Hand-over note: visit to an instrument rental firm

The firm hires equipment to environmental and refinery laboratories. It wants a benchtop gas chromatograph with a 100-vial sample tray and a three-axis arm, to run overnight unattended. Units change site every few weeks and meet new users each time, so liners and septa must be changed from above with the tray in place.

**Analysis.** Two injection ports, one splitting and one direct; a flame ionisation and a thermal conductivity detector. Oven to 450 °C, ports and detectors to 400 °C. The oven must cool from 300 to 50 °C within 8 minutes.

**Samples.** 2 mL vials, 12 x 32 mm, 5 g. Any vial must reach the injector within 15 s. Chiller water at up to 0.3 bar must be able to cool the vials.

**Place.** A bench bay 1,100 mm wide and 750 mm deep, with a shelf 750 mm above the bench; the moving arm and the open lid must stay inside. Two people carry the unit: 50 kg at most with the tray.

**It must fit**
- glass liners 6.3 x 78.5 mm and 11 mm septa
- two columns on one 7 inch cage
- gas at 4 bar in 1/8 inch tube
- 230 V mains, 2.2 kW at most
- the firm's injector towers, which hook into keyholes (20 mm eye, 11 mm slot) and take a vial beside the ports
- their controller box, which drives three 12 V stepper motors through a 25-way D-sub plug

**Standards.** IEC 61010-1 and 61010-2-010. No single fault may let the oven run away.

**Volume and cost.** 2,000 a year, at a factory cost of about €7,000 with the tray.

**Our means.** We machine, cut, bend and weld in house and assemble electronics. Regular suppliers mould, cast, forge, stamp, extrude, print, wind springs, plate and paint.

---

## What the limits mean

In the worst case the arm starts at the injector. It turns about 250° to a vial and back, reaches 170 mm in and out, and makes four lifts, 184 mm in all. At 90 °/s, 100 mm/s and 60 mm/s that takes 5.6 + 3.4 + 3.1 = about 12 s, which leaves 3 s for ramps.

The mains budget decides the heating. The oven coil takes 1,600 W straight from the mains, and a 500 VA transformer feeds only the small heaters and electronics. Four 70 W heaters and about 40 W of electronics load it with 320 W. With the 60 W fan the total is 1,980 W, which leaves 220 W for losses in transformer, converters and fan. Putting the oven on the transformer as well would need about four times its rating, and at 500 VA it already weighs 6.2 kg.

## Where the tray hangs, and how the lid opens

| Choice | At the brief's limits | Result |
|---|---|---|
| Tray on its own stand | hand-off 359 mm from its axis; arm swing makes about 1,190 mm of width | too wide |
| Tray over the lid | covers the detectors | blocks service |
| Tray on a bracket, 202 mm past the left side | hand-off 238 mm away; 942 mm with the arm out | chosen |
| 10 x 10 rack under a gantry | about 300 mm of rail, crossing above the ports | in the towers' way |
| Round tray, arm that turns, reaches and lifts | 172 mm of reach | chosen |
| Lid over the full depth | rises to about 900 mm | hits the shelf |
| Short lid, fixed cover behind | rises to 673 mm | chosen |

The cabinet is 655 x 465 x 515 mm.

## An oven that heats and cools fast

The oven space is 305 x 280 x 165 mm, round a 178 mm cage. Its liner is 0.6 mm stainless steel, light and quick to follow the air. Ceramic fibre fills 55 mm at the sides, 53 below, 26 above and 29 behind. Slots round the mouth keep heat from the frame.

A single vent would leave the fan no path for fresh air. Two 76.2 mm ducts give one: the intake opens on the fan's suction side, the exhaust on its pressure side. One shaft turns both flaps. The ducts are fixed to the cold frame. The liner grows by 141 x 17e-6 x 430 = 1.0 mm at the intake, the farther one from the oven's centre, inside 1.5 mm of play.

The shroud's grille has 10.4 mm cells, which stop a 12 mm test finger. Opening the door cuts heater and fan. A second sensor with its own comparators cuts both poles of the oven heater at 480 °C, whatever the controller does.

## Hot ports in a cool deck

Each port and detector sits in an aluminium block with a 70 W cartridge and a platinum sensor. The two ports and the conductivity detector hang from thin stainless bridges, which lead little heat to the deck. The tray bracket has 40 mm holes over both ports, so liners and septa come out upward.

A graphite ring seals the splitting port's liner and stands 450 °C. FKM ages quickly above 200 °C, half of what the port must reach. The ring is 6.4 x 9.6 mm and 1.5 mm thick, and the port's head presses it to 1.25 mm. Its 60 mm³ then more than fill the 53 mm³ between liner and groove, so it closes on the glass.

Electronic flow control on every gas line would strain the cost aim. Six hand valves only switch gas on and off, and a frit behind each limits it. Only the ports' pressures are set electronically.

## The arm's axes

The arm is taken as 0.5 kg, 228 mm long, and the gripper with a vial as 35 g at its end.

| Axis | Needs | Has |
|---|---|---|
| Turn | 0.0106 kg m² to 90 °/s in 0.1 s: 0.17 N m | 0.7 N m, by an 8:1 belt |
| Reach | 41 N on the bushings x 0.2 = 8 N | 16 N, by pinion and rack |
| Lift | 35 g: 0.34 N, plus friction | 5 N, by 4:1 gear and belt |
| Flaps | 2 N x 0.5 x 5 mm = 0.005 N m | 0.1 N m, direct |
| Fan | 0.15 N m, estimated | 0.2 N m, direct |

A direct turn motor gives 0.14 N m, and each 1.8° step moves a vial 4.4 mm at the outer row. Through 8:1 the step is 0.55 mm. The pocket's mouth catches a vial 1.25 mm off centre, so the axes count steps from a home switch and need no encoders. The 0.7 mm left over must cover play in belt, bushings and homing, which has yet to be added up. Doing without encoders also serves the cost.

The hub runs in two 15 mm bore ball bearings, 19 mm apart. The extended arm loads them with (4.9 x 113 + 0.34 x 239) / 19 = 33 N, little against a static rating of about 1,000 N each. The reach bushings stand only 24 mm apart, because the travel takes the rest of the arm's length. That is why the reach motor has twice the force it needs.

Two springy fingers slip sideways under a vial's cap. A sprung plunger holds the vial upright and tells the controller that it is there.

## Water round the vials

Each quadrant is a closed box with 25 wells. At 0.3 bar the water lifts its top with at most 15,300 mm² x 0.03 = 460 N. Each well is welded to the floor by a 34 mm² foot, so the stress there is 460 / 25 / 34 = 0.5 MPa. The 2 mm floor bends harder across the 36 mm between the outer feet: about 0.03 x 36² / 2 / 2² = 4.9 MPa. Its creep has to be worked out before release.

## Materials and processes at 2,000 a year

| Pieces | Material | Process | What it asks of the shape |
|---|---|---|---|
| Base, bulkheads, deck | galvanised steel, 1.2 to 1.5 mm | laser, bend | open flanges |
| Top and right covers, lid, door skin | steel DC01, 1 mm | laser, bend, powder coat | welds before coating |
| Oven liner, shroud and front | stainless 304, 0.6 to 1.2 mm | laser, bend | room to grow |
| Bezels, left cover, top rail | PC-ABS V0, 3 mm | injection moulding | draft, even walls |
| Tray base, arm shells | ABS | injection moulding | draft |
| Quadrants | polypropylene | moulded, welded | open underside |
| Hub, rack, lift gear | acetal | injection moulding | gates off running faces |
| Arm guide | aluminium A380 | die casting | 2° draft, bored after |
| Arm core | aluminium 5052, 2 mm | laser, bend, ream | the lift drive's axes on one sheet |
| Port bodies | stainless 304 | turning | round, radial gas holes |
| Valve blocks | brass | sawn, drilled, milled | seats from one face |

Laser cutting needs no press tools, which suits 2,000 a year and the cost aim. Mouldings are kept for shapes that sheet can't give.

Motors, belts, bearings, heaters, sensors, pressure controllers, gauge and fittings are bought.

## Leads that turn with the arm

Three cables lie in a loose spiral under the hub and rise through its hollow spindle. A loose ring stops the hub after 375°, so every vial is reached and the spiral can't be overwound. A flat flex rolls along the arm.

The main board and the detector card stand in the right bay, outside the oven's insulation; the power board lies on the base at the rear. Heater leads are sleeved in glass braid. Gas enters at the rear and runs on in 1/16 inch stainless tube.

## Building and servicing it

1. Base, bulkheads and flap motor; then the oven with its ducts, and the deck.
2. Fan, shroud, flap shaft, flaps and boards.
3. Ports and detectors, each with its block fitted at the bench, lowered through the deck.
4. Gas panel, door, keypad, lid and covers.
5. Tray bracket, tray with its arm, quadrants.
6. Liners and septa last, the way users change them.

## Check against the brief

| Target | Verdict |
|---|---|
| 100 vials, 12 x 32 mm | met: 4 x 25 pockets, 12.3 mm |
| Vial in 15 s | about 12 s before ramps; to be tested |
| Bay 1,100 x 750 mm | met: 942 x 627 mm with the arm fully out |
| Shelf at 750 mm | met: 673 mm as the lid swings |
| 50 kg | met: 44 kg |
| New site every few weeks | open: the arm needs a transport lock, which the model lacks; then a shake test |
| 230 V, 2.2 kW | met: 1,980 W, with 220 W left for losses |
| Oven 450 °C | to be tested |
| Ports and detectors 400 °C | to be tested; the splitting port's graphite seal stands 450 °C, but the septa only 350 °C, and the flame detector has a silicone gasket and PTFE insulators: work out the heat at all of these, or fit parts that stand 400 °C |
| 300 to 50 °C in 8 min | estimated at 6 min, with no sum behind it yet; duct airflow and stored heat to be worked out, then tested |
| Water at 0.3 bar | 0.5 MPa in the wells' welds, 4.9 MPa in the floor; creep open, to be tested |
| Liners, septa, columns, gas, towers, controller | met: made to the given sizes; gas joints to be leak-tested at 4 bar |
| Service with the tray in place | met: 40 mm holes over both ports |
| IEC 61010, no runaway | separate trip fitted; fault analysis and test to be done |
| €7,000 | not costed; served by on-off valves with frits, no encoders, laser-cut sheet |

Weak spots:
- The splitting port's liner seal is a consumable.
- A stalled arm isn't noticed until it next finds home, unless the vial switch shows it. Overnight that could mix up samples, so the firm must be asked whether its controller can find home between vials.
- Detector gas flows are fixed by their frits.
- The oven trip is electronic, with no thermal fuse behind it. This stays open until a fault analysis shows that no single failure defeats it; otherwise a thermal cut-out must go into the heater's supply.

design.py (build123d, millimetres) builds the pieces and their assembly, and ends with product, the parts list, where each made piece names the folder of its shop programs. Its other words: bodies: what moves as one, the first standing still; joins: how the copies of a body hold; joints: a tree, each at 0 in the pose drawn; stops: copies that meet at the end of a range; couples: gears, screws, belts and cables; followers: pushed along until they touch; springs: their two ends; cables: drawn only; order: each copy with the way it comes from, and how far; show: about six seconds of the product at work; pushed: stays until it is moved on; yearly: how many are made in a year; spec: the ratings, loads, sizes and flows of such a product; turn: leaves its place by turning; drives: what moves each axis; tools: tool points with their payload. Part 1 of 6:

FILE: design.py
"""Benchtop gas chromatograph with a 100-vial sample tray and its three-axis arm."""

import math
from collections import namedtuple
from functools import cache

from build123d import *


X, Y, Z = Vector(1, 0, 0), Vector(0, 1, 0), Vector(0, 0, 1)
DRAFT, LONG_DRAFT, CAST_DRAFT, SHUT_DRAFT = 1, 0.6, 2, 3.5  # the last where a mould's halves shut on each other


def polar(radius, angle, centre=(0, 0)):
    return centre[0] + radius * math.cos(math.radians(angle)), centre[1] + radius * math.sin(math.radians(angle))


# ---- Cabinet. Its panels share one origin: the gas bezel's left face, the door's face and the bench.
HEIGHT, DEPTH, LEFT, RIGHT, SKIRT = 465, 515, -13, 642, 34
BAY_LEFT, BAY_RIGHT = 93, 510  # inner faces of the two bulkheads
BEZEL_BACK, FRAME_FRONT, FRAME_BACK = 42, 62, 513
GAS_BAY_BACK, REAR_LEFT, TOP_SEAM = 300, 24, 306
FRAME_T, COVER_T, BASE_T, MOULD_T, FLANGE = 1.2, 1, 1.5, 3, 18
FOOT_H, FOOT_D, BASE_RIM = 20, 30, 50
FLOOR, UNDER_TOP, BASE_LEFT = FOOT_H + BASE_T, HEIGHT - COVER_T, 0.5
FEET = [(45, 95), (605, 95), (50, 485), (605, 485)]
PILOT, CLEAR = 2.7, 4  # holes for the 3.5 case screws
WELD_NUT_HOLE = 6  # centres the collar of a DIN 929 M4 nut
RAIL_LEFT, RAIL_RIGHT, RAIL_BOTTOM, RAIL_TOP_DEPTH, RAIL_LEDGE, RAIL_GATE = 95, 508, 414, 45, 57, 283
RAIL_GROOVES, RAIL_RIBS, RAIL_RIB_TIP = [427 + 5.8 * k for k in range(5)], [130, 195, 266, 332, 399, 448, 484, 496], 1.4
BADGE = (112, 202, 436, 455)
SIDE_SLOT, SIDE_SILL, SIDE_BRIDGE, SIDE_RECESS = (75, 133, 205, 440), 172, (332, 354), 6
SIDE_VENTS, SIDE_VENT_Z = [68 + 9 * k for k in range(17)], (94, 133)
WIRE_WAYS, WIRE_WAY_D, SMALL_WAY_D = [(100, 425), (400, 400), (480, 75)], 28, 7  # in the right bulkhead
TUBE_WAY, TUBE_WAY_D, GAS_WAY, SWITCH_WAY, SWITCH_WAY_D = (161, 437), 30, (400, 400), (53, 270), 12

# ---- Lid
LID_LEFT, LID_RIGHT, LID_FRONT, LID_BACK = 243, 507.5, 47, 304
LID_PIVOT, LID_OPEN, LID_HEM = (276, 443), 107, 12
LID_VENTS, LID_VENT_D = [(421, 77 + 34 * k) for k in range(4)], 14
LID_STRIP = (66, 11)  # stiffens the lid between its middle vents
LID_BRACKETS = [(LID_LEFT + 2, 0), (LID_RIGHT - 2, 180)]
LUG_T, HINGE_T, PIN_D, LID_GRIP, BRACKET_HALF = 2, 4, 5, 6.5, 9

# ---- Door
DOOR_LEFT, DOOR_RIGHT, DOOR_BOTTOM, DOOR_TOP, DOOR_DEPTH = 96, 502, 43, 401, 25
DOOR_CREASE, DOOR_TUCK, DOOR_OPEN = 76, 4, 110
DOOR_PIVOT = (106, -10)
HINGE_SCREWS, DOOR_LIFT, WASHER_T = (22, 34), 2.5, 1
HINGE_TOP, HINGE_BOTTOM = DOOR_TOP + LUG_T + DOOR_LIFT + HINGE_T, DOOR_BOTTOM - LUG_T - WASHER_T - HINGE_T
DOOR_GRIP, DOOR_STOP = HINGE_TOP - DOOR_TOP + 0.1, (9, 4)  # the stop is a tab on each lug: its distance from the pin and half its width
PAD_W, PAD_H, POST_L, POST_D = 344, 316, 37, 10
LATCH_X, LATCH_PIVOT, LATCH_LIFT = 494, (15, 218), 9  # level with the middle of the pad, so that it is squeezed evenly
DOOR_SWITCH_Z = 302
KICKER_AT, KICKER_L, KICKER_STROKE = (485.5, LATCH_PIVOT[1] + 10), 40, 12  # a spring plunger beside the latch throws the unlatched door ajar
STRIKE_Z, LATCH_SPRING = LATCH_PIVOT[1], (23, 11, 15)  # the spring's height over the pivot, fitted and free length

# ---- Oven
OVEN_X, OVEN_Z, OVEN_W, OVEN_H, OVEN_D = (BAY_LEFT + BAY_RIGHT) / 2, 215, 305, 280, 165
LINER_T, LINER_LAP, SHROUD_T, FAN_ROOM = 0.6, 35, 0.8, 48
SHROUD_Y = FRAME_FRONT + OVEN_D
LINER_BACK, OVEN_BACK, DECK = SHROUD_Y + FAN_ROOM, 305, 391
OVEN_ROOF, OVEN_FLOOR = OVEN_Z + OVEN_H / 2, OVEN_Z - OVEN_H / 2
SHROUD_W, SHROUD_H, SHROUD_LEGS, GRILLE_D, GRILLE_PITCH = 291, 262, 135, 150, 12  # no finger passes the shroud's edges
SHROUD_FOOT, SHROUD_SCREW_Z = 26, 112  # its screws are reached under the cups
HEATER_R = 92
HEATER_POSTS = [polar(HEATER_R, 45 + 90 * k) for k in range(4)]
SENSOR_WAY, LEAD_WAY, LEAD_WAY_D = (35, 112), (-HEATER_R, -20), 16
OVEN_SENSORS = {name: (SENSOR_WAY[0] + side * 6, SENSOR_WAY[1]) for name, side in (("oven sensor", 1), ("oven limit", -1))}  # one controls, the other trips
LEAD_WAYS = [LEAD_WAY, SENSOR_WAY]  # mains and the sensors' leads keep apart
FAN_R, FAN_BLADES, FAN_Y, FAN_SHAFT = 80, 6, 268, 8
FAN_STUDS = [polar(56, 90 + 120 * k) for k in range(3)]
DUCT_X, DUCT_ZS, DUCT_D, DUCT_T, GUARD_SCREWS, LAGGING_D = OVEN_X + 106, (122, 285), 76.2, 1.5, (-50, 50), 96  # intake and exhaust
DUCT_FRONTS, DUCT_END, DUCT_PLAY = (SHROUD_Y + 4, LINER_BACK - 2), FRAME_BACK - 3, 1.5  # the hot liner grows across the ducts and the lead tubes
DUCT_PLATE, DUCT_PLATE_Y, INTAKE_D, INTAKE_LEG = (-49, 49, 74, 342), OVEN_BACK + FRAME_T, 66, 52  # the shroud's leg stands aside for the intake
FLAP_Y, FLAP_D, FLAP_SHAFT, FLAP_SCREWS, FLAP_FLAT = 345, 71, 10, (-15, 15), 72
FLAP_MOTOR_Z, FLAP_SHAFT_Z, FLAP_STOP, FLAP_FEET = 50, (58, 330), (18.6, -4.8), [(-42, 0), (42, -12), (42, 12)]
PACKING_FRONT, PACKING_TOP = 71, 381
COLUMN_Y, COLUMN_R, COLUMN_W = 150, 84, 24
HANGER_SCREWS = [(OVEN_X, COLUMN_Y + 26), (OVEN_X, COLUMN_Y + 40)]

# ---- Deck
INLETS, FID, TCD = [(200, 126), (200, 189)], (421, 145), (431.5, 92)
ZONES = [*INLETS, FID, TCD]  # each has a heater block, a cup and a column nut
PLATED = [*INLETS, TCD]  # these hang from a zone plate, in a long block
ZONE_HOLE, ZONE_PLATE_T, ZONE_SCREWS, ZONE_SEAT = 34, 1.2, (-24.3, 24.3), 414
BLOCK_D, BLOCK_TOP, BLOCK_L, CARTRIDGE_AT, SENSOR_AT = 32, 385, 38, (0, 10.5), (0, -10.5)
CARTRIDGE_TOP = BLOCK_TOP + 3  # in the flame detector's short block, whose holes keep a floor
BLOCK_FOOT, LONG_BLOCK_TOP, SLOT_W, SLOT_DEPTH, FID_SLOT_DEPTH = BLOCK_TOP - BLOCK_L, 408, 6, 18, 25  # the slots pass the detectors' tubes
STEM_D, STEM_END, STEM_THREAD, CUP_D, CUP_T, CUP_FLOOR = 10, 331, 18, 42, 0.6, 338
CUP_ROOM = 1.5  # round and under a block: it hangs from the deck, and its cup from the liner
INLET_TOP, INLET_THREAD, SEPTUM_T, SEPTUM_SQUEEZE, SEPTUM_NUT_AF, INLET_NUT_AF = 438, 14, 3, 0.5, 17, 22
BODY_TOP, BODY_THREAD, HEAD_FLANGE, LINER_FOOT, LINER_L, LINER_SEAT_T, SEAL_GROOVE = 421, 18, 2, 347.5, 78.5, 1, (4.85, 1.25)  # for 6.3 x 78.5 liners
PORT_D = 1.6  # a 1/16 inch tube is brazed into each port; a port is its direction and its height
HEAD_PORTS, SPLIT_PORT = {"carrier": (330, 427.9), "purge": (30, 429.3)}, (90, 410.3)
DIRECT_PORTS, GUIDE_SEAT, GUIDE_BORE, GUIDE_PORT = {"carrier": SPLIT_PORT, "purge": (90, 429.3)}, LINER_FOOT + LINER_L + 0.3, 9, (0, 434)  # of the front inlet
FID_PORTS, FID_STEM, JET_SEAT, JET_L, JET_AF = {"hydrogen": (180, 362), "air": (180, 374)}, 12, 372, 9, 6.35  # the whole jet lies inside the heater block
CELL_Z, CELL_PLENUM, CELL_CHANNELS, CHANNEL_D, SWITCH_SEAT = (389, 415.5), (409, 411), [(0, -2.2), (0, 2.2)], 1, 3.2  # the filament hangs in the second channel
TCD_PORTS = {"switch 1": (270, 397), "switch 2": (90, 397), "make-up": (90, 391), "exhaust": (270, 410)}
CELL_SPIGOT, CELL_FUNNEL = (5, 2), 3.6  # the funnel is wider than the stem's bore
STRAP_TOP, STRAP_T, STRAP_SPAN, STRAP_FEET = 401, 2, (-26, 64), (-36, 74)
MOUNT_Z, MOUNT_SCREWS, CONTACT_Z = (410, 420), [(-15, 0), (11.5, -10), (11.5, 10)], 414
CONTACT_BORE, CONTACT_PLAY, CONTACT_SCREW = 6, 0.06, 19  # the interconnect slips into the mount, and a set screw holds it
SHIELD_Y, SHIELD_SCREWS, SHIELD_NOTCH, FID_CLAMP = 17.5, (-18, 42), (-27.5, -13), (55, 11)
IGNITER_Z, CHIMNEY_TOP, FID_COVER_TOP, INTERCONNECT_D = 440, 452, 434, 6.5
TCD_BOX, TCD_TOP, TCD_SCREWS = (401, 467, 66, 117), 420, [(461, 72), (461, 111)]
TCD_RECESS, TCD_TUBE_HOLE = 3, (460, TCD[1])
DECK_COVER, SPARE_NUTS = (232, 378, 67, 225), [(486, 72), (495, 108), (486, 124), (486, 176)]  # the nuts are for other detectors
VALVE_AT, VALVE_SCREWS = (470, 203, 429), (-8, 8)
VALVE_BOSS = (7.5, -5)
SPLIT_VALVE_AT, CONTROLLERS, CONTROLLER_SCREWS = (365, 270), [(420, 225), (420, 185)], (-20, 20)  # on the left bulkhead
CLIPS, CLIP_SEAT, TRAP_D = [(130, 284), (205, 284)], 432, 16
TUBE_CLIP, TRAP_X, TRAP_SEAMS = (405, 238), (100, 236), (150, 175)

# ---- Gas panel
PANEL_Y, PANEL_X, PANEL_BLEND = 31, (3.8, 89.2), 0.6  # the blend at the foot of a bezel's walls ends beside its plates
GAS_PLATES = {"Detector B plate": (398, 461), "Detector A plate": (339, 391), "Inlet B plate": (192, 331), "Inlet A plate": (38, 184)}
VALVE_BLOCKS, NEEDLE_PITCH, VALVE_BLOCK_L, RESTRICTOR_L = [(32, 428), (32, 367), (59, 367)], 25, 32, 13
NEEDLES = [(x, z + side * NEEDLE_PITCH / 2) for x, z in VALVE_BLOCKS for side in (1, -1)]
GAUGE_AT, GAUGE_D, GAUGE_CLAMP, FLOW_AT, VENTS = (48, 304), 40, 24, (31, 96), [(29, 241), (31, 64), (63, 64)]
SUPPLIES, SUPPLY_D = [(50, 330), (50, 365), (50, 400)], 3.2  # for 1/8 inch tube, at the rear

# ---- Keypad. Keys are placed on the sloping panel: across from its middle, up from its lower edge.
KEY_SLOPE, KEY_ORIGIN, KEY_PANEL = 8.2, ((BAY_RIGHT + RIGHT) / 2, 2, 172.5), (124, 244, 1.5)
KEY_W, KEY_H = 12, 7.5
KEYS = [*[(u, 21 + 12.3 * k, KEY_W) for u in (-34, -5, 14, 32, 49) for k in range(6) if (u, k) not in ((14, 4), (32, 4))],
        (23, 21 + 12.3 * 4, 30), *[(-34 + 16.6 * k, v, KEY_W) for k in range(6) for v in (107, 121)], (41, 147, 26)]
LAMPS, DISPLAY = [(42, 170), (42, 181), (24, 190)], (6, 219, 92, 26)
KEY_POSTS = [(u, v) for u in (-38, 52) for v in (94.5, 198)] + [(-19, 13.5), (40.5, 13.5)]
POCKET_Y, POCKET_FIN = 24, 544

# ---- Electrics
BOARD_T, STANDOFF_L = 1.6, 8
MAIN_BOARD, DETECTOR_CARD, POWER_BOARD = (240, 180), (160, 90), (120, 100)
MAIN_AT, CARD_AT, POWER_AT = (330, 210), (247, 390), (295, 445)
KEYBOARD = (-43, 57, 9, 236)
TRANSFORMER_AT, TRANSFORMER_FEET = (160, 430), (42, 38)
MAINS_AT, SWITCH_AT = (250, 105), (310, 105)
DATA_PORTS, DATA_SCREWS = {"signal": (580, 260), "data": (580, 225), "remote": (580, 190)}, (-12.5, 12.5)  # D-sub 9 sockets in the rear panel
EARTH_AT, BOND_AT, PANEL_BOND, FRAME_BOND, DOOR_BOND = (215, 498), (190, 498), (200, 150), (110, 104), (120, 15)
SOCKETS = {  # on each board, from its origin
    "Main board": {**{f"zone {n}": (30 * n - 25, 80) for n in (1, 2, 3, 4)}, "oven sensor": (-23, 80), "oven limit": (-23, 68), "card": (-75, 80), "door": (-110, 60), "keypad": (-110, 15),
                   "supply": (88, -78), "mains control": (50, -80), "flaps": (20, -80), "inlet": (-46, 80), "data": (-95, -80), "remote": (-76, -80), "signal": (-42, -80)},
    "Detector card": {"bus": (52, -37), "signal": (-64, 24), "igniter": (-18, -37), "filament": (16, -37), "valve": (32, -37)},
    "Power board": {"mains": (34, 33.5), "heater": (-34, -38), "fan": (-42, 14), "transformer": (-42, 33.5), "control": (50, -14)},
    "Keyboard": {"main": (-8, 178)},
    "Tray board": {"host": (19, 0), "arm": (4, -10), "motor": (-14, -10), "home": (4, 11)},
    "Hub board": {"flex": (3.2, -15.7), "reach coils": (3.5, -6), "lift coils": (3.5, 0), "sensors": (3.5, 6), "reach home": (3.5, 16), "motor": (15, 17.5)},
    "Arm board": {"flex": (11, 2.5), "motor": (11, -4.4), "vial": (-13, -3.5), "lift home": (-13, 3.5)},
}

# ---- Tray. Its pieces share the origin where the turning axis meets the top of the bracket.
BRACKET_T, BRACKET_STEP, BRACKET_TOP, BRACKET_LOW = 3, 431, (-75, 25, 320), (240, 66, 262)
BRACKET_POSTS, RISER_HOLES, BRACKET_WING = [(224, 78), (224, 240)], [(81, 450), (240, 450)], (140, 269)
TRAY_AT, ARM_ANGLE = (-50, 145, HEIGHT + BRACKET_T), -6.5
TRAY_R, TRAY_H, TRAY_T, WELL_R, WELL_H = 165, 10, 2.5, 65, 38
TRAY_STUDS, TRAY_PEGS = [(100, 36), (60, -95), (60, 95), (-12, -100), (-12, 100)], [(120, -20), (40, 130)]
TRAY_PEG_D, PEG_SLIDE, STUD_HOLE = 4.3, 1, 4.8  # one peg stands in a hole, the other in a slot that points at it; the studs' holes are ISO 273 coarse
THUMB_KNOBS, TRAY_SEAT = [polar(171, side * 40.5) for side in (-1, 1)], 3
QUADRANT_R, QUADRANT_Z, QUADRANT_GAP, QUADRANT_T, QUADRANT_RIM = (67, 155), (12, 39.5), 2, 2, 0.8
# Three pegs locate a quadrant. Their slots point at its middle
QUADRANT_PEGS, QUADRANT_MIDDLE, PEG_D, PEG_L = [(78, 0), polar(145, -34), polar(145, 34)], (112, 0), 4, 5
ROWS, VIAL_RADII = [18 * k for k in range(-2, 3)], [76 + 16 * k for k in range(5)]
POCKET_D, POCKET_FLOOR = 12.3, 16  # 2 mL vials, 12 x 32
NIPPLE_ANGLE, NIPPLE_Z = 27, 22
SUMP, SUMP_H, SUMP_SCREWS, GLAND_AT = (-84, 32, -32, 66), 40, [(-62, -38), (-50, 72), (-90, 17)], (5, 47)
TRAY_BOARD, TRAY_BOARD_AT, DRAIN, HOME_LEAD = (64, 32), (-44, 43), polar(100, 215), polar(55.5, 108)
SUMP_VENTS = [-72 + 6 * k for k in range(7)]  # under the turn motor

# ---- Turn drive. NEMA 14 steppers: 26 hole pitch, 22 pilot, 5 shaft.
STEPPER_W, STEPPER_L, STEPPER_HOLES, STEPPER_PILOT, STEPPER_SHAFT = 35, 26, 18.4, 22, (5, 20)
BELT_PITCH, BELT_T, BELT_TOOTH, PITCH_LINE, BELT_TAKE_UP = 2, 0.65, 0.75, 0.25, 1
HUB_TEETH, TURN_TEETH, TURN_MOTOR, TURN_BELT_Z = 120, 15, (-53.7, 0), (6.5, 12.5)
BEARING, BEARING_ZS = (15, 24, 5), (-20, -1)
HOUSING_SCREWS, SPINDLE_SCREWS = [polar(19.5, 120 * k) for k in range(3)], [polar(13, 60 + 120 * k) for k in range(3)]
HUB_WEB, HUB_POSTS, HUB_BLEND = (14, 16.5), [polar(30, 120 * k) for k in range(3)], 1.2  # rim and posts blend into the web
TURN_RANGE, HOME_R, LUG_ANGLE, HOME_ANGLE, MAGNET_SEAT = (-60, 315), 46, 150, 108, 3.1
HUB_MAGNET_SEAT = 2.9  # a press fit for the 3 mm magnet, since acetal takes no glue
# A loose ring stops the hub after more than a full turn: the hub's dog carries the ring's finger along until its tab meets the end of a gap in the base.
STOP_RING, STOP_Z, DOG_ANGLE, DOG_HALF, FINGER_HALF, TAB_HALF, STOP_TAB = (33, 38.5), (TRAY_T, 5.5), 60, 4, 8, 5, 3
STOP_START = ARM_ANGLE + DOG_ANGLE + TURN_RANGE[0] - DOG_HALF - FINGER_HALF
STOP_SWING = TURN_RANGE[1] - TURN_RANGE[0] - 360 + 2 * (DOG_HALF + FINGER_HALF)
HUB_R, HUB_SKIRT, HUB_CHEEK, HUB_CHANNEL = 60, (39, 55), 65, 22.5

# ---- Arm. Its pieces share the tray's origin; x runs from the gripper to the motor end.
ARM_FRONT, ARM_REAR, ARM_BOTTOM, ARM_HALF, ARM_T, ARM_SEAM = -75, 153, 60, 21, 2, 0.4
TOWER_TOP, WAIST_TOP, REAR_TOP = 144, 105, 119
ARM_OUTLINE = [(ARM_FRONT, ARM_BOTTOM), (ARM_REAR, ARM_BOTTOM), (148, REAR_TOP), (97, REAR_TOP), (94, WAIST_TOP), (-32, WAIST_TOP), (-38, TOWER_TOP), (ARM_FRONT, TOWER_TOP)]
SHELL_SCREWS = [(-44, 118), (40, 89.5), (140.5, 111)]
GUIDE_Z, GUIDE_WALLS, GUIDE_WALL_T, GUIDE_TOP = (52, 55), (-39, -15), 6, 71.7
ROD_D, ROD_NECK, ROD_Y, ROD_Z, ROD_X, BUSH_D = 5, 4, 10.5, 66.5, (-71.5, 149.5), 7
SADDLES, CLAMP_T, REACH_RANGE = (-67, 145), 2, (-20, 152)
REACH_MOTOR, RACK_MODULE, REACH_TEETH, RACK_X, RACK_Z = (-26, 0), 0.6, 18, (-51, 131), (74, 80)
RACK_Y, SADDLE_PEG, REACH_HOME = -9.6, (-7.5, 3), (GUIDE_WALLS[0] + REACH_RANGE[0] + 2, -2)
RACK_SCREWS, RACK_PEGS, RACK_PEG_D = [(x, RACK_Y) for x in (-34, 30, 94)], [(x, RACK_Y) for x in (-42, 86)], 2.5
FLEX_Y, FLEX_WINDOW, HOME_WINDOW, COVER_SCREWS = -15.7, (-10.5, 7, -21, -10.4), (-10.5, -2, 14, 21), [(15, -9), (15, 9)]
HUB_BOARD, HUB_BOARD_Z = (-2, 22, -22, 22), 45  # hangs under the guide
CORE_Y, CORE_T, CORE_TAB_Z, CORE_TOP, STUD_SEAT = 5, 2, 72, 141.7, 2.5
LIFT_MOTOR, LIFT_EARS = (123.5, 98), [polar(21, angle) for angle in (160, 340)]
LIFT_MODULE, GEAR_TEETH, PINION_TEETH, PULLEY_TEETH, GEAR_ANGLE = 0.5, 60, 15, 20, 208.5
GEAR_AT = polar(LIFT_MODULE * (GEAR_TEETH + PINION_TEETH) / 2 + 0.05, GEAR_ANGLE, LIFT_MOTOR)
GEAR_HOLE_R = 9.6  # the core's screw goes in through one of the gear's four holes
GATE_PIP, GATE_PIP_D = polar(6.5, GEAR_ANGLE + 45), 2.6  # on the gear's web: keeps the gate's mark off both running faces
CORE_SCREW = polar(GEAR_HOLE_R, 180, GEAR_AT)
ROLLERS, ROLLER_TEETH, IDLER, IDLER_R, LIFT_BELT_Y, WHEEL_Y = [(-57, 136.5), (-57, 78)], 12, (-49, 99.8), 3.5, (9.3, 12.3), (7.2, 16.5)
LIFT_ROD, LIFT_ROD_D, LIFT_TRAVEL, CARRIAGE_Z = (-66.5, 10.8), 4, 50, (125.5, 138.5)  # the rod stands right beside the belt
LIFT_RIB, LIFT_HOME_X, NECK_HALF = (-68, 1.6, -14.8), -61.2, 2.3  # the rib keeps the carriage from turning: its x, thickness and edge
ARM_BOARD, ARM_BOARD_AT = (52, 15), (2, 93.5)
GRIP_X, VIAL_Y, GRIP_HEAD, FINGER_T, FINGER_GAP, FINGER_TIP = -86.5, -22.5, 6.4, 2, 11.2, 82
GRIP_COVER, GRIP_COVER_Z, COVER_PEG_Y, TOE_Y = (19, -27, 7), (100, 141.5), -4, (-30, -19.3)
PLUNGER_Y, PLUNGER_T, PLUNGER_FOOT, PLUNGER_RISE, PLUNGER_GUIDE = (-25.9, -19.9), 2.5, 88, 5, (105, 128)  # a cap raises it by about 2
PLUNGER_PIN, PLUNGER_MAGNET_Z, PLUNGER_SPRING = 2.4, 110, (130, 10, 12.5)  # the spring's seat, fitted and free length
NECK_D, TOE_T, PINCH = 8.3, 2.2, 0.9  # each finger is sprung aside by PINCH on the neck of a 2 mL vial
PICK_LIFT, APPROACH = QUADRANT_Z[1] + 0.5 - FINGER_TIP, 12.5  # the toes pass under the cap, from this far beside it
FINGER_BOLTS = [(-15, 128.5), (-15, 135.5)]

CABINET = Location()
OVEN = Pos(OVEN_X, 0, OVEN_Z)
TRAY = Pos(*TRAY_AT)
ARM = TRAY * Rot(0, 0, ARM_ANGLE)
KEYPAD = Pos(*KEY_ORIGIN) * Rot(90 - KEY_SLOPE, 0, 0)


def corners(size, at=(0, 0), edge=6):
    """The four mounting holes of a board."""
    return [(at[0] + i * (size[0] / 2 - edge), at[1] + j * (size[1] / 2 - edge)) for i in (-1, 1) for j in (-1, 1)]


def ends(size, at=(0, 0), edge=4):
    """The two mounting holes of a narrow board."""
    return [(at[0] + i * (size[0] / 2 - edge), at[1]) for i in (-1, 1)]


def on_x(x, places):
    return [(x, y, z) for y, z in places]


def on_y(y, places):
    return [(x, y, z) for x, z in places]


def on_z(z, places):
    return [(x, y, z) for x, y in places]


def about(centre, places):
    return [(centre[0] + u, centre[1] + v) for u, v in places]


def studded(name, out, points, grip, ring="Washer", body="frame"):
    """Clinch studs from a sheet's far face, each with a washer or a tag and a nut."""
    raised = lambda rise: [tuple(Vector(point) + out * rise) for point in points]
    return {f"{name} {kind}": Fixing(piece, out, raised(rise), CABINET, body) for kind, piece, rise in (("studs", "Short stud", 0), ("rings", ring, grip), ("nuts", "Nut M4", grip + 0.8))}


def pulley_radius(teeth):
    return teeth * BELT_PITCH / 2 / math.pi - PITCH_LINE


# ---- Fixings: the piece, the way its head faces, where the heads bear, their frame and their body.
Fixing = namedtuple("Fixing", "piece out points frame body", defaults=(CABINET, "frame"))
WALL_SCREWS = [(53, 170), (53, 340), (313, 60), (313, 350), (135, 399), (265, 399), (340, 455), (480, 455)]
FID_DECK = about(FID, [(x, 0) for x in STRAP_FEET])
SHIELD_DECK = about(FID, [(x, side * (SHIELD_Y + 6)) for x in SHIELD_SCREWS for side in (-1, 1)])
POST_PLACES = about((OVEN_X, OVEN_Z), [(i * 110, j * 100) for i in (-1, 1) for j in (-1, 1)])
SHROUD_FEET = [(-SHROUD_LEGS, -SHROUD_SCREW_Z), (-SHROUD_LEGS, SHROUD_SCREW_Z), (INTAKE_LEG, -SHROUD_SCREW_Z), (SHROUD_LEGS, SHROUD_SCREW_Z)]
DUCTS, DUCT_SCREWS = [(DUCT_X - OVEN_X, z - OVEN_Z) for z in DUCT_ZS], [(DUCT_X - OVEN_X + d, z - OVEN_Z) for d in (-30, 30) for z in (180, 334)]
MAIN_POSTS = corners(MAIN_BOARD) + [(-10, 84), (50, 84), (35, -84), (-114, 38), (-60, 84), (-60, -84)]  # corners, and beside the sockets
CARD_POSTS = corners(DETECTOR_CARD) + [(0, -39), (0, 39)]
CAN_AT, CAN_W, CAN_H, CAN_T = (-47, 24), 20.7, 3, 0.2  # the shield over the electrometer
BOARD_POSTS = about(MAIN_AT, MAIN_POSTS) + about(CARD_AT, CARD_POSTS)
FIXINGS = {
    "feet": Fixing("Case screw", -Z, on_z(FOOT_H - 4, FEET)),
    "bulkheads": Fixing("Sheet screw", -Z, on_z(FOOT_H, [(x, y) for x in (BAY_LEFT - 11, BAY_RIGHT + 11) for y in (90, 290, 490)])),
    "left wall": Fixing("Sheet screw", -X, on_x(BAY_LEFT - FRAME_T, WALL_SCREWS[:6])),
    "right wall": Fixing("Sheet screw", X, on_x(BAY_RIGHT + FRAME_T, WALL_SCREWS[:6])),
    "hinge corner": Fixing("Sheet screw", -X, on_x(BAY_LEFT - FRAME_T, [(53, 46), (53, 78)])),  # take the door's weight into the bulkhead
    "duct plate": Fixing("Sheet screw", Y, on_y(DUCT_PLATE_Y + FRAME_T, DUCT_SCREWS), OVEN),
    "rear top left": Fixing("Sheet screw", -X, on_x(BAY_LEFT - FRAME_T, WALL_SCREWS[6:])),
    "rear top right": Fixing("Sheet screw", X, on_x(BAY_RIGHT + FRAME_T, WALL_SCREWS[6:])),
    "oven sill": Fixing("Sheet screw", -Y, on_y(FRAME_FRONT - FRAME_T, [(200, 38), (400, 38)])),
    "hinges": Fixing("Case screw", -Y, on_y(FRAME_FRONT - FRAME_T - HINGE_T, [(DOOR_PIVOT[0], z) for d in HINGE_SCREWS for z in (HINGE_TOP - d, HINGE_BOTTOM + d)])),
    "strike": Fixing("Case screw", -Y, on_y(FRAME_FRONT - FRAME_T - LUG_T, [(LATCH_X, STRIKE_Z - d) for d in (14, 24)])),
    "door switch": Fixing("Case screw", -Y, on_y(FRAME_FRONT - FRAME_T - 3, [(LATCH_X, DOOR_SWITCH_Z + d) for d in (-12, 12)])),
    "rail": Fixing("Case screw", Z, on_z(RAIL_BOTTOM + MOULD_T, [(x, 51) for x in (160, 300, 424)])),
    "gas bezel": Fixing("Case screw", Y, on_y(BEZEL_BACK + FRAME_T, [(BAY_LEFT - 11, z) for z in (60, 240, 442)])),
    "keypad bezel": Fixing("Case screw", Y, on_y(BEZEL_BACK + FRAME_T, [(BAY_RIGHT + 11, z) for z in (60, 150, 442)])),
    "rear panel": Fixing("Sheet screw", Y, on_y(FRAME_BACK + COVER_T, [(200, 38), (450, 38), *[(x, z) for x in (BAY_LEFT - 11, BAY_RIGHT + 11) for z in (150, 440)]])),
    "left top": Fixing("Sheet screw", Z, on_z(HEIGHT, [(BAY_LEFT - 11, 335), (BAY_LEFT - 11, 490)])),
    "left cover": Fixing("Case screw", -X, on_x(BASE_LEFT - 2.5, [(y, z) for y in (135, 265) for z in (54, 450)])),
    "right cover": Fixing("Sheet screw", X, on_x(RIGHT, [(y, 42) for y in (110, 290, 470)])),
    "right cover top": Fixing("Sheet screw", Y, on_y(FRAME_BACK + 2 * COVER_T, [(580, 455)])),
    "shroud": Fixing("Screw M4x8", -Y, on_y(LINER_BACK - SHROUD_T, SHROUD_FEET), OVEN),
    "heater": Fixing("Screw M4x8", -Y, on_y(SHROUD_Y, HEATER_POSTS), OVEN),
    "hanger": Fixing("Screw M4x8", -Z, on_z(OVEN_ROOF - LINER_T - COVER_T, HANGER_SCREWS)),
    "zones": Fixing("Sheet screw", Z, on_z(DECK + ZONE_PLATE_T, [(x + d, y) for x, y in PLATED for d in ZONE_SCREWS])),
    "deck cover": Fixing("Sheet screw", Z, on_z(DECK + COVER_T, [(x, y) for x in (DECK_COVER[0] + 7, DECK_COVER[1] - 7) for y in (DECK_COVER[2] + 7, DECK_COVER[3] - 7)])),
    "clips": Fixing("Sheet screw", Z, on_z(DECK + BASE_T, [(x + 11, y) for x, y in (TUBE_CLIP, *CLIPS)])),
    "valve bracket": Fixing("Sheet screw", Z, on_z(DECK + BASE_T, [(VALVE_AT[0] + d, VALVE_AT[1] + 30) for d in VALVE_SCREWS])),
    "lid brackets": Fixing("Case screw", Z, on_z(DECK + HINGE_T, [polar(d, angle, (x, LID_PIVOT[0])) for x, angle in LID_BRACKETS for d in HINGE_SCREWS])),
    "post feet": Fixing("Screw M4x8", -Z, on_z(DECK - FRAME_T, BRACKET_POSTS)),
    "post heads": Fixing("Screw M4x8", Z, on_z(BRACKET_STEP, BRACKET_POSTS)),
    "strap": Fixing("Screw M4x8", Z, on_z(DECK + STRAP_T, FID_DECK)),
    "shields": Fixing("Screw M4x8", Z, on_z(DECK + COVER_T, SHIELD_DECK)),
    "interconnect": Fixing("Screw M4x8", Z, on_z(STRAP_TOP + COVER_T, about(FID, [FID_CLAMP]))),
    "door pad": Fixing("Screw M4x16", Y, on_y(COVER_T + POST_L + LINER_T + 8, POST_PLACES), CABINET, "door"),
    "collector": Fixing("Screw M4x25", Z, on_z(MOUNT_Z[1], about(FID, MOUNT_SCREWS))),
    "tcd cover": Fixing("Screw M3x35", Z, on_z(TCD_TOP - TCD_RECESS, TCD_SCREWS)),
    "boards": Fixing("Screw M3x6", X, on_x(BAY_RIGHT + STANDOFF_L + BOARD_T, BOARD_POSTS)),
    "power board": Fixing("Screw M3x6", Z, on_z(FOOT_H + STANDOFF_L + BOARD_T, corners(POWER_BOARD, POWER_AT))),
    "keyboard": Fixing("Screw M3x6", -Z, on_z(-STANDOFF_L - BOARD_T, KEY_POSTS), KEYPAD),
    "solenoid": Fixing("Screw M3x6", Y, on_y(VALVE_AT[1] + 14 + BASE_T, [(VALVE_AT[0] + 11, VALVE_AT[2] + d) for d in VALVE_SCREWS])),
    "inlet controls": Fixing("Screw M3x6", X, on_x(BAY_LEFT, about(SPLIT_VALVE_AT, [(-11, d) for d in VALVE_SCREWS]) + [(y + d, z) for y, z in CONTROLLERS for d in CONTROLLER_SCREWS])),
    "data ports": Fixing("Screw M3x6", Y, on_y(FRAME_BACK + COVER_T, [(x + d, z) for x, z in DATA_PORTS.values() for d in DATA_SCREWS])),
    "flaps": Fixing("Screw M3x6", Y, on_y(FLAP_Y + SHROUD_T / 2, [(DUCT_X, z + d) for z in DUCT_ZS for d in FLAP_SCREWS]), CABINET, "flaps"),
    "flap motor": Fixing("Screw M3x6", Z, on_z(FLAP_MOTOR_Z + BASE_T, [(DUCT_X, FLAP_Y + side * STEPPER_HOLES) for side in (-1, 1)])),
    "turn motor": Fixing("Screw M3x6", Z, on_z(TRAY_T, [(TURN_MOTOR[0], side * STEPPER_HOLES) for side in (-1, 1)]), TRAY),
    "housing": Fixing("Screw M3x6", Z, on_z(TRAY_T, HOUSING_SCREWS), TRAY),
    "spindle": Fixing("Screw M3x6", Z, on_z(HUB_WEB[1], SPINDLE_SCREWS), ARM, "hub"),
    "reach motor": Fixing("Screw M3x6", Z, on_z(GUIDE_Z[1], [(REACH_MOTOR[0], side * STEPPER_HOLES) for side in (-1, 1)]), ARM, "hub"),
    "hub cover": Fixing("Screw M3x6", Z, on_z(GUIDE_Z[1] + ARM_T, COVER_SCREWS), ARM, "hub"),
    "hub board": Fixing("Screw M3x6", -Z, on_z(HUB_BOARD_Z - BOARD_T, COVER_SCREWS), ARM, "hub"),
    "arm board": Fixing("Screw M3x6", -Y, on_y(CORE_Y + CORE_T - STANDOFF_L - BOARD_T, ends(ARM_BOARD, ARM_BOARD_AT)), ARM, "arm"),
    "lift motor": Fixing("Screw M3x6", -Y, on_y(CORE_Y - 1, about(LIFT_MOTOR, LIFT_EARS)), ARM, "arm"),
    "rod clamps": Fixing("Screw M3x14", -Z, on_z(ROD_Z - ROD_NECK / 2 - CLAMP_T, [(x, 0) for x in SADDLES]), ARM, "arm"),
    "valve blocks": Fixing("Countersunk screw", -Y, on_y(PANEL_Y, VALVE_BLOCKS)),
    "sump": Fixing("Plastic screw", -Z, on_z(-TRAY_T, SUMP_SCREWS), TRAY),
    "tray board": Fixing("Plastic screw", Z, on_z(-SUMP_H + 11 + BOARD_T, ends(TRAY_BOARD, TRAY_BOARD_AT)), TRAY),
    "guide": Fixing("Plastic screw", Z, on_z(GUIDE_Z[1], HUB_POSTS), ARM, "hub"),
    "core": Fixing("Plastic screw", Y, on_y(CORE_Y + CORE_T, [CORE_SCREW]), ARM, "arm"),
    "arm shell": Fixing("Shell screw", Y, on_y(CORE_Y + CORE_T + ARM_T, SHELL_SCREWS), ARM, "arm"),
    "rack": Fixing("Rack screw", Z, on_z(RACK_Z[1] + CORE_T, RACK_SCREWS), ARM, "arm"),
    "fingers": Fixing("Finger bolt", -X, on_x(GRIP_X - GRIP_HEAD / 2 - FINGER_T, FINGER_BOLTS), ARM, "gripper"),
    "finger nuts": Fixing("Finger nut", X, on_x(GRIP_X + GRIP_HEAD / 2 + FINGER_T, FINGER_BOLTS), ARM, "gripper"),
    "board posts": Fixing("Standoff", X, on_x(BAY_RIGHT, BOARD_POSTS)),
    "power posts": Fixing("Standoff", Z, on_z(FOOT_H, corners(POWER_BOARD, POWER_AT))),
    "key posts": Fixing("Standoff", -Z, on_z(0, KEY_POSTS), KEYPAD),
    "arm posts": Fixing("Standoff", -Y, on_y(CORE_Y + CORE_T, ends(ARM_BOARD, ARM_BOARD_AT)), ARM, "arm"),
    "deck nuts": Fixing("Clinch nut M4", -Z, on_z(DECK - FRAME_T, FID_DECK + SHIELD_DECK + SPARE_NUTS)),
    "tcd nuts": Fixing("Clinch nut M3", -Z, on_z(DECK - FRAME_T, TCD_SCREWS)),
    "motor nuts": Fixing("Clinch nut M3", Y, on_y(CORE_Y + CORE_T, about(LIFT_MOTOR, LIFT_EARS)), ARM, "arm"),
    "clamp nuts": Fixing("Clinch nut M3", Z, on_z(CORE_TAB_Z + CORE_T, [(x, 0) for x in SADDLES]), ARM, "arm"),
    "idler nut": Fixing("Idler nut", -Y, on_y(CORE_Y, [IDLER]), ARM, "arm"),
    "tray studs": Fixing("Short stud", Z, on_z(-BRACKET_T, TRAY_STUDS + THUMB_KNOBS), TRAY),
    "tray washers": Fixing("Washer", Z, on_z(TRAY_SEAT, TRAY_STUDS), TRAY),
    "tray nuts": Fixing("Nut M4", Z, on_z(TRAY_SEAT + 0.8, TRAY_STUDS), TRAY),
    **studded("flap bracket", Z, on_z(FOOT_H, about((DUCT_X, FLAP_Y), FLAP_FEET)), 2 * BASE_T),
    **studded("transformer", Z, on_z(FOOT_H, about(TRANSFORMER_AT, [(i * TRANSFORMER_FEET[0], j * TRANSFORMER_FEET[1]) for i in (-1, 1) for j in (-1, 1)])), BASE_T + 2),
    **studded("earth", Z, on_z(FOOT_H, [EARTH_AT, BOND_AT]), BASE_T, "Earth tag"),
    **studded("panel earth", -Y, on_y(FRAME_BACK + COVER_T, [PANEL_BOND]), COVER_T, "Earth tag"),
    **studded("frame earth", -Y, on_y(FRAME_FRONT, [FRAME_BOND]), FRAME_T, "Earth tag"),
    **studded("door earth", Z, on_z(DOOR_BOTTOM, [DOOR_BOND]), COVER_T, "Earth tag", "door"),
    "duct guards": Fixing("Sheet screw", Y, on_y(FRAME_BACK + 2 * COVER_T, [(DUCT_X + d, z) for z in DUCT_ZS for d in GUARD_SCREWS])),
    "flap arm": Fixing("Screw M3x16", X, [(DUCT_X + STEPPER_SHAFT[0] / 2 - 0.5 + 16, FLAP_Y, FLAP_SHAFT_Z[0] + 7)], CABINET, "flaps"),  # set screw and stop arm in one
    "flap stop": Fixing("Stud", Z, on_z(FLAP_MOTOR_Z, about((DUCT_X, FLAP_Y), [FLAP_STOP]))),
    "fan studs": Fixing("Stud", Y, on_y(OVEN_BACK, FAN_STUDS), OVEN),
    "fan washers": Fixing("Washer", Y, on_y(OVEN_BACK + FRAME_T + 8, FAN_STUDS), OVEN),
    "fan nuts": Fixing("Nut M4", Y, on_y(OVEN_BACK + FRAME_T + 8.8, FAN_STUDS), OVEN),
    "shroud nuts": Fixing("Weld nut", Y, on_y(LINER_BACK + LINER_T, SHROUD_FEET), OVEN),
    "hanger nuts": Fixing("Weld nut", Z, on_z(OVEN_ROOF, HANGER_SCREWS)),
    "strap nuts": Fixing("Weld nut", -Z, on_z(STRAP_TOP - STRAP_T, about(FID, [*MOUNT_SCREWS, FID_CLAMP]))),
    "gauge nut": Fixing("Thin nut", Y, on_y(PANEL_Y + GAUGE_CLAMP + BASE_T, [GAUGE_AT])),
    "zone nuts": Fixing("Thin nut", -Z, on_z(BLOCK_FOOT, ZONES)),
    "kicker nut": Fixing("Thin nut", Y, on_y(FRAME_FRONT, [KICKER_AT])),
    "vent nuts": Fixing("Thin nut", Y, on_y(PANEL_Y + MOULD_T, VENTS)),
    "flow nut": Fixing("Thin nut", -Y, on_y(PANEL_Y - COVER_T, [FLOW_AT])),
    "supply nuts": Fixing("Thin nut", -Y, on_y(FRAME_BACK, SUPPLIES)),
}


# ---- Sketches and features

AXES, PLANES = {"X": X, "Y": Y, "Z": Z}, {"X": Plane.YZ, "Y": Plane.XZ, "Z": Plane.XY}


def rect(u0, u1, v0, v1, radius=0):
    with BuildSketch() as sketch:
        with Locations(((u0 + u1) / 2, (v0 + v1) / 2)):
            if radius:
                RectangleRounded(abs(u1 - u0), abs(v1 - v0), radius)
            else:
                Rectangle(abs(u1 - u0), abs(v1 - v0))
    return sketch.sketch.faces()


def discs(places, diameter):
    return [Face(Wire.make_circle(diameter / 2, Plane((u, v, 0)))) for u, v in places]


def slot(start, end, width):
    with BuildSketch() as sketch:
        SlotCenterPoint(((start[0] + end[0]) / 2, (start[1] + end[1]) / 2), end, width)
    return sketch.sketch.faces()


def slot_toward(place, target, slide, width):
    """A slot that lets a peg slide so far either way along the line to target."""
    step = (Vector(target) - Vector(place)).normalized() * slide
    return slot(tuple(Vector(place) - step)[:2], tuple(Vector(place) + step)[:2], width)


def hexagons(places, across_flats, rotation=0):
    corners_ = [polar(across_flats / math.sqrt(3), rotation + 60 * k) for k in range(6)]
    return [Face(Wire.make_polygon(about(place, corners_))) for place in places]


def outline(points, radius=0):
    """A closed polygon. A point's third number, or else radius, rounds that corner."""
    spots, rounded = [Vector(*p[:2]) for p in points], []
    for k, point in enumerate(points):
        r, here = point[2] if len(point) > 2 else radius, spots[k]
        back, ahead = (spots[k - 1] - here).normalized(), (spots[(k + 1) % len(spots)] - here).normalized()
        half = math.acos(back.dot(ahead)) / 2
        middle = here + (back + ahead).normalized() * (r / math.sin(half) - r) if r else None
        rounded.append((here + back * (r / math.tan(half)), middle, here + ahead * (r / math.tan(half))))
    edges = []
    for (start, middle, end), following in zip(rounded, rounded[1:] + rounded[:1]):
        if middle is not None:
            edges.append(Edge.make_three_point_arc(start, middle, end))
        if (following[0] - end).length > 1e-6:
            edges.append(Edge.make_line(end, following[0]))
    return [Face(Wire(edges))]


def offset_left(points, distance, closed=False):
    """A path shifted to its left."""
    spots, shifted = [Vector(*p[:2]) for p in points], []
    for k, here in enumerate(spots):
        legs = ([here - spots[k - 1]] if closed or k else []) + ([spots[(k + 1) % len(spots)] - here] if closed or k < len(spots) - 1 else [])
        first, last = Z.cross(legs[0]).normalized(), Z.cross(legs[-1]).normalized()
        spot = here + (first + last) * (distance / (1 + first.dot(last)))
        shifted.append((spot.X, spot.Y))
    return shifted


def turned_by(faces, angle):
    return [face.rotate(Axis.Z, angle) for face in faces]


def pad(faces, axis, start, end, draft=0, mode=Mode.ADD, blend=0):
    """Extrudes a sketch along an axis, narrowing toward its end, whose edges blend rounds. Sketches read (y, z) on X, (x, z) on Y and (x, y) on Z."""
    way = AXES[axis] * math.copysign(1, end - start)
    placed = [face.moved(Pos(AXES[axis] * start) * PLANES[axis].location) for face in faces]
    placed = [face if face.normal_at().dot(way) > 0 else -face for face in placed]
    if not draft:
        return extrude(placed, amount=abs(end - start), dir=way, mode=mode)
    solids = [Solid.extrude(face, way * abs(end - start)) for face in placed]
    walls = lambda solid: [face for face in solid.faces() if abs(face.normal_at().dot(way)) < 0.5]
    solids = [solid.draft(walls(solid), Plane(AXES[axis] * start, z_dir=way), draft) for solid in solids]
    return add([solid.fillet(blend, solid.faces().sort_by(Axis((0, 0, 0), way))[-1].edges()) if blend else solid for solid in solids], mode=mode)


def pocket(faces, axis, start, end, draft=0, blend=0):
    return pad(faces, axis, start, end, draft, Mode.SUBTRACT, blend)


def core_out(room, axis, mouth, radius):
    """Takes a room out of a moulding, and rounds the inside corners that it leaves; it opens at mouth on the axis."""
    room = room.solid()
    normals = lambda edge: [face.normal_at(edge @ 0.5) for face in room.faces() if edge in face.edges()]
    sharp = lambda edge, first, second=None: second is not None and first.dot(second) < 0.9 and not room.is_inside(edge @ 0.5 + (first - second) * 0.02)
    corners_ = [edge for edge in room.edges() if abs((edge @ 0.5).dot(AXES[axis]) - mouth) > 1e-3 and sharp(edge, *normals(edge))]
    add(room.fillet(radius, corners_), mode=Mode.SUBTRACT)


def spun(profile, at=((0, 0),), axis="Z", mode=Mode.ADD):
    """Revolves a profile of (radius, height) about an axis, at each place."""
    solid = Solid.revolve(outline(profile)[0].moved(Plane.XZ.location), 360, Axis.Z)
    upright = {"X": Rot(0, 90, 0), "Y": Rot(-90, 0, 0), "Z": Rot(0, 0, 0)}[axis]
    add([solid.moved(Pos(PLANES[axis].from_local_coords(place)) * upright) for place in at], mode=mode)


def folded(path, thickness, axis, start, end, radius=None):
    """A strip of bent sheet: path is one face of its section, and the metal lies to the left of it."""
    radius, other = radius or thickness, offset_left(path, thickness)
    left = [(Vector(*b) - Vector(*a)).cross(Vector(*c) - Vector(*b)).Z > 0 for a, b, c in zip(path, path[1:], path[2:])]
    near = [0, *[radius + thickness * turn for turn in left], 0]
    far = [0, *[radius + thickness * (not turn) for turn in left], 0]
    pad(outline([(*p, r) for p, r in zip(path, near)] + [(*p, r) for p, r in zip(other, far)][::-1]), axis, start, end)

def flange(corner, web, leg, thickness, axis, start, end):
    """A square flange at an outside corner: web is the way back along the sheet, leg the flange itself."""
    path = [(corner[0] + web[0] * 4 * thickness, corner[1] + web[1] * 4 * thickness), corner, (corner[0] + leg[0], corner[1] + leg[1])]
    folded(path if web[0] * leg[1] - web[1] * leg[0] < 0 else path[::-1], thickness, axis, start, end)


def holes(names, diameter, depth=6, start=-2):
    """Holes along the named fixings."""
    fixings = [FIXINGS[name] for name in ([names] if isinstance(names, str) else names)]
    add([Solid.make_cylinder(diameter / 2, depth - start, Plane(Vector(p) - f.out * start, z_dir=-f.out)) for f in fixings for p in f.points], mode=Mode.SUBTRACT)


def bore_ports(ports, inner):
    """Radial holes for gas tubes, from outside to the radius inner."""
    add([Solid.make_cylinder(PORT_D / 2, 12, Plane((*polar(inner, angle), z), z_dir=(*polar(1, angle), 0))) for angle, z in ports], mode=Mode.SUBTRACT)


def gear(module, teeth, phase=0, backlash=0.06):
    """Involute teeth of 20 degrees; one of them points along phase."""
    pitch = module * teeth / 2
    base, tip, root = pitch * math.cos(math.radians(20)), pitch + module, pitch - 1.25 * module
    involute = lambda angle: math.tan(angle) - angle
    half = lambda r: math.degrees((math.pi / 2 - backlash / module) / teeth + involute(math.radians(20)) - involute(math.acos(min(base / r, 1))))
    low, edges = max(base, root), []
    for k in range(teeth):
        at = lambda r, side, step=0: Vector(polar(r, phase + 360 * (k + step) / teeth + side * half(r)))
        for side in (-1, 1):
            edges.append(Edge.make_three_point_arc(at(low, side), at((low + tip) / 2, side), at(tip, side)))
            if low > root:
                edges.append(Edge.make_line(at(root, side), at(low, side)))
        edges += [Edge.make_line(at(tip, -1), at(tip, 1)), Edge.make_line(at(root, 1), at(root, -1, 1))]
    return [Face(Wire(edges))]


def pulley(teeth):
    """A pulley for 2 mm round-toothed belt."""
    rim, edges = pulley_radius(teeth), []
    half = math.degrees(0.62 / rim)
    for k in range(teeth):
        angle, step = 360 * k / teeth, 360 / teeth
        edges.append(Edge.make_three_point_arc(polar(rim, angle - half), polar(rim - BELT_TOOTH, angle), polar(rim, angle + half)))
        edges.append(Edge.make_line(polar(rim, angle + half), polar(rim, angle + step - half)))
    return [Face(Wire(edges))]


def belt(wheels):
    """A closed band over wheels (centre, radius), listed anticlockwise; a negative radius bears on its back. Its teeth are left off."""
    loops = []
    for outward in (BELT_T, 0):
        rims = [(centre, r + outward - BELT_T * (r < 0)) for centre, r in wheels]
        normals = [math.degrees(math.atan2(b[1] - a[1], b[0] - a[0]) - math.acos((ra - rb) / math.dist(a, b))) for (a, ra), (b, rb) in zip(rims, rims[1:] + rims[:1])]
        edges = []
        for k, (centre, r) in enumerate(rims):
            on, off, (next_centre, next_r) = normals[k - 1], normals[k], rims[(k + 1) % len(rims)]
            wrap = (off - on) % 360 - 360 * (r < 0)
            edges.append(Edge.make_three_point_arc(polar(r, on, centre), polar(r, on + wrap / 2, centre), polar(r, off, centre)))
            edges.append(Edge.make_line(polar(r, off, centre), polar(next_r, off, next_centre)))
        loops.append(Wire(edges))
    return [Face(loops[0], loops[1:])]


def flatted(diameter, flat):
    """A round with a flat on its +x side."""
    with BuildSketch() as sketch:
        Circle(diameter / 2)
        with Locations((diameter - flat, 0)):
            Rectangle(diameter, diameter, mode=Mode.SUBTRACT)
    return sketch.sketch.faces()


def sector(inner, outer, gap):
    """A quarter ring about +x whose straight sides stand back by gap."""
    side = lambda r, way: Vector(polar(r, way * (45 - math.degrees(math.asin(gap / r)))))
    return [Face(Wire([Edge.make_three_point_arc(side(outer, -1), (outer, 0), side(outer, 1)), Edge.make_line(side(outer, 1), side(inner, 1)),
                       Edge.make_three_point_arc(side(inner, 1), (inner, 0), side(inner, -1)), Edge.make_line(side(inner, -1), side(outer, -1))]))]


def wedge(inner, outer, start, end):
    """Part of a ring, between two angles."""
    arcs = [Edge.make_three_point_arc(*[polar(r, angle) for angle in (start, (start + end) / 2, end)]) for r in (inner, outer)]
    return [Face(Wire(arcs + [Edge.make_line(polar(inner, angle), polar(outer, angle)) for angle in (start, end)]))]


def honeycomb(radius):
    """A grille whose cells keep a finger out."""
    cells = [(GRILLE_PITCH * (i + j % 2 / 2), GRILLE_PITCH * math.sqrt(3) / 2 * j) for i in range(-8, 9) for j in range(-8, 9)]
    return hexagons([cell for cell in cells if math.hypot(*cell) < radius - 4], GRILLE_PITCH - 1.6, 30)


CENTRE = [(0, 0)]


# ---- Tray

def make_tray_bracket():
    (left, front, back), (right, low_front, low_back) = BRACKET_TOP, BRACKET_LOW
    top, t, riser = HEIGHT + BRACKET_T, BRACKET_T, BAY_LEFT + BRACKET_T
    with BuildPart() as part:
        fork = about(TRAY_AT, [(SUMP[1] + 3, SUMP[3] + 3), (SUMP[1] + 3, SUMP[2] - 3)])  # clears the sump
        pad(outline([(left, front), (BAY_LEFT - t, front), (BAY_LEFT - t, back), (left, back), (left, fork[0][1]), *fork, (left, fork[1][1])], 5), "Z", HEIGHT, top)
        folded([(BAY_LEFT - 4 * t, HEIGHT), (BAY_LEFT, HEIGHT), (BAY_LEFT, BRACKET_STEP - t), (riser + 4 * t, BRACKET_STEP - t)], t, "Y", low_front, low_back)
        pad(outline([(riser + 2 * t, low_front), (right, low_front, 7), (right, BRACKET_WING[1], 7), (*BRACKET_WING, 2), (BRACKET_WING[0], low_back, 2), (riser + 2 * t, low_back)]), "Z", BRACKET_STEP - t, BRACKET_STEP)
        pocket(slot(BRACKET_POSTS[1], (right, BRACKET_POSTS[1][1]), 4.5), "Z", BRACKET_STEP - t, BRACKET_STEP)
        pocket(discs(INLETS, 40), "Z", BRACKET_STEP - t, BRACKET_STEP)
        for eye, tail in (((160, 104), (140, 130)), ((178, 228), (203, 240))):  # keyholes for the injector towers
            pocket(discs([eye], 20) + slot(eye, tail, 11), "Z", BRACKET_STEP - t, BRACKET_STEP)
        pocket(discs([TUBE_WAY], TUBE_WAY_D), "X", BAY_LEFT, riser)
        pocket(rect(BAY_LEFT - 1, riser + 2 * t, TUBE_WAY[0] - TUBE_WAY_D / 2, TUBE_WAY[0] + TUBE_WAY_D / 2), "Z", BRACKET_STEP - t, TUBE_WAY[1])
        near, far = about(TRAY_AT, TRAY_PEGS)
        pocket(discs(about(TRAY_AT, TRAY_STUDS + THUMB_KNOBS), 4) + discs([near], TRAY_PEG_D) + slot_toward(far, near, PEG_SLIDE, TRAY_PEG_D), "Z", HEIGHT, top)
        pocket(discs(RISER_HOLES, 7), "X", BAY_LEFT, riser)
        pocket(discs(BRACKET_POSTS[:1], 4.5), "Z", BRACKET_STEP - t, BRACKET_STEP)
    return part.part


def post(neck=()):
    r, tapped, drilled = POST_D / 2, 10, 12.5
    with BuildPart() as part:
        half = [(0, drilled + 1), (1.65, drilled), (1.65, tapped), (2, tapped), (2, 0), (r - 0.5, 0), (r, 0.5), *neck]
        spun(half + [(u, POST_L - v) for u, v in half[::-1]])
    return part.part


def make_post():
    return post()


def make_door_post():  # the neck keeps the oven's heat from the door's skin
    return post([(POST_D / 2, 14.5), (2, 14.5)])
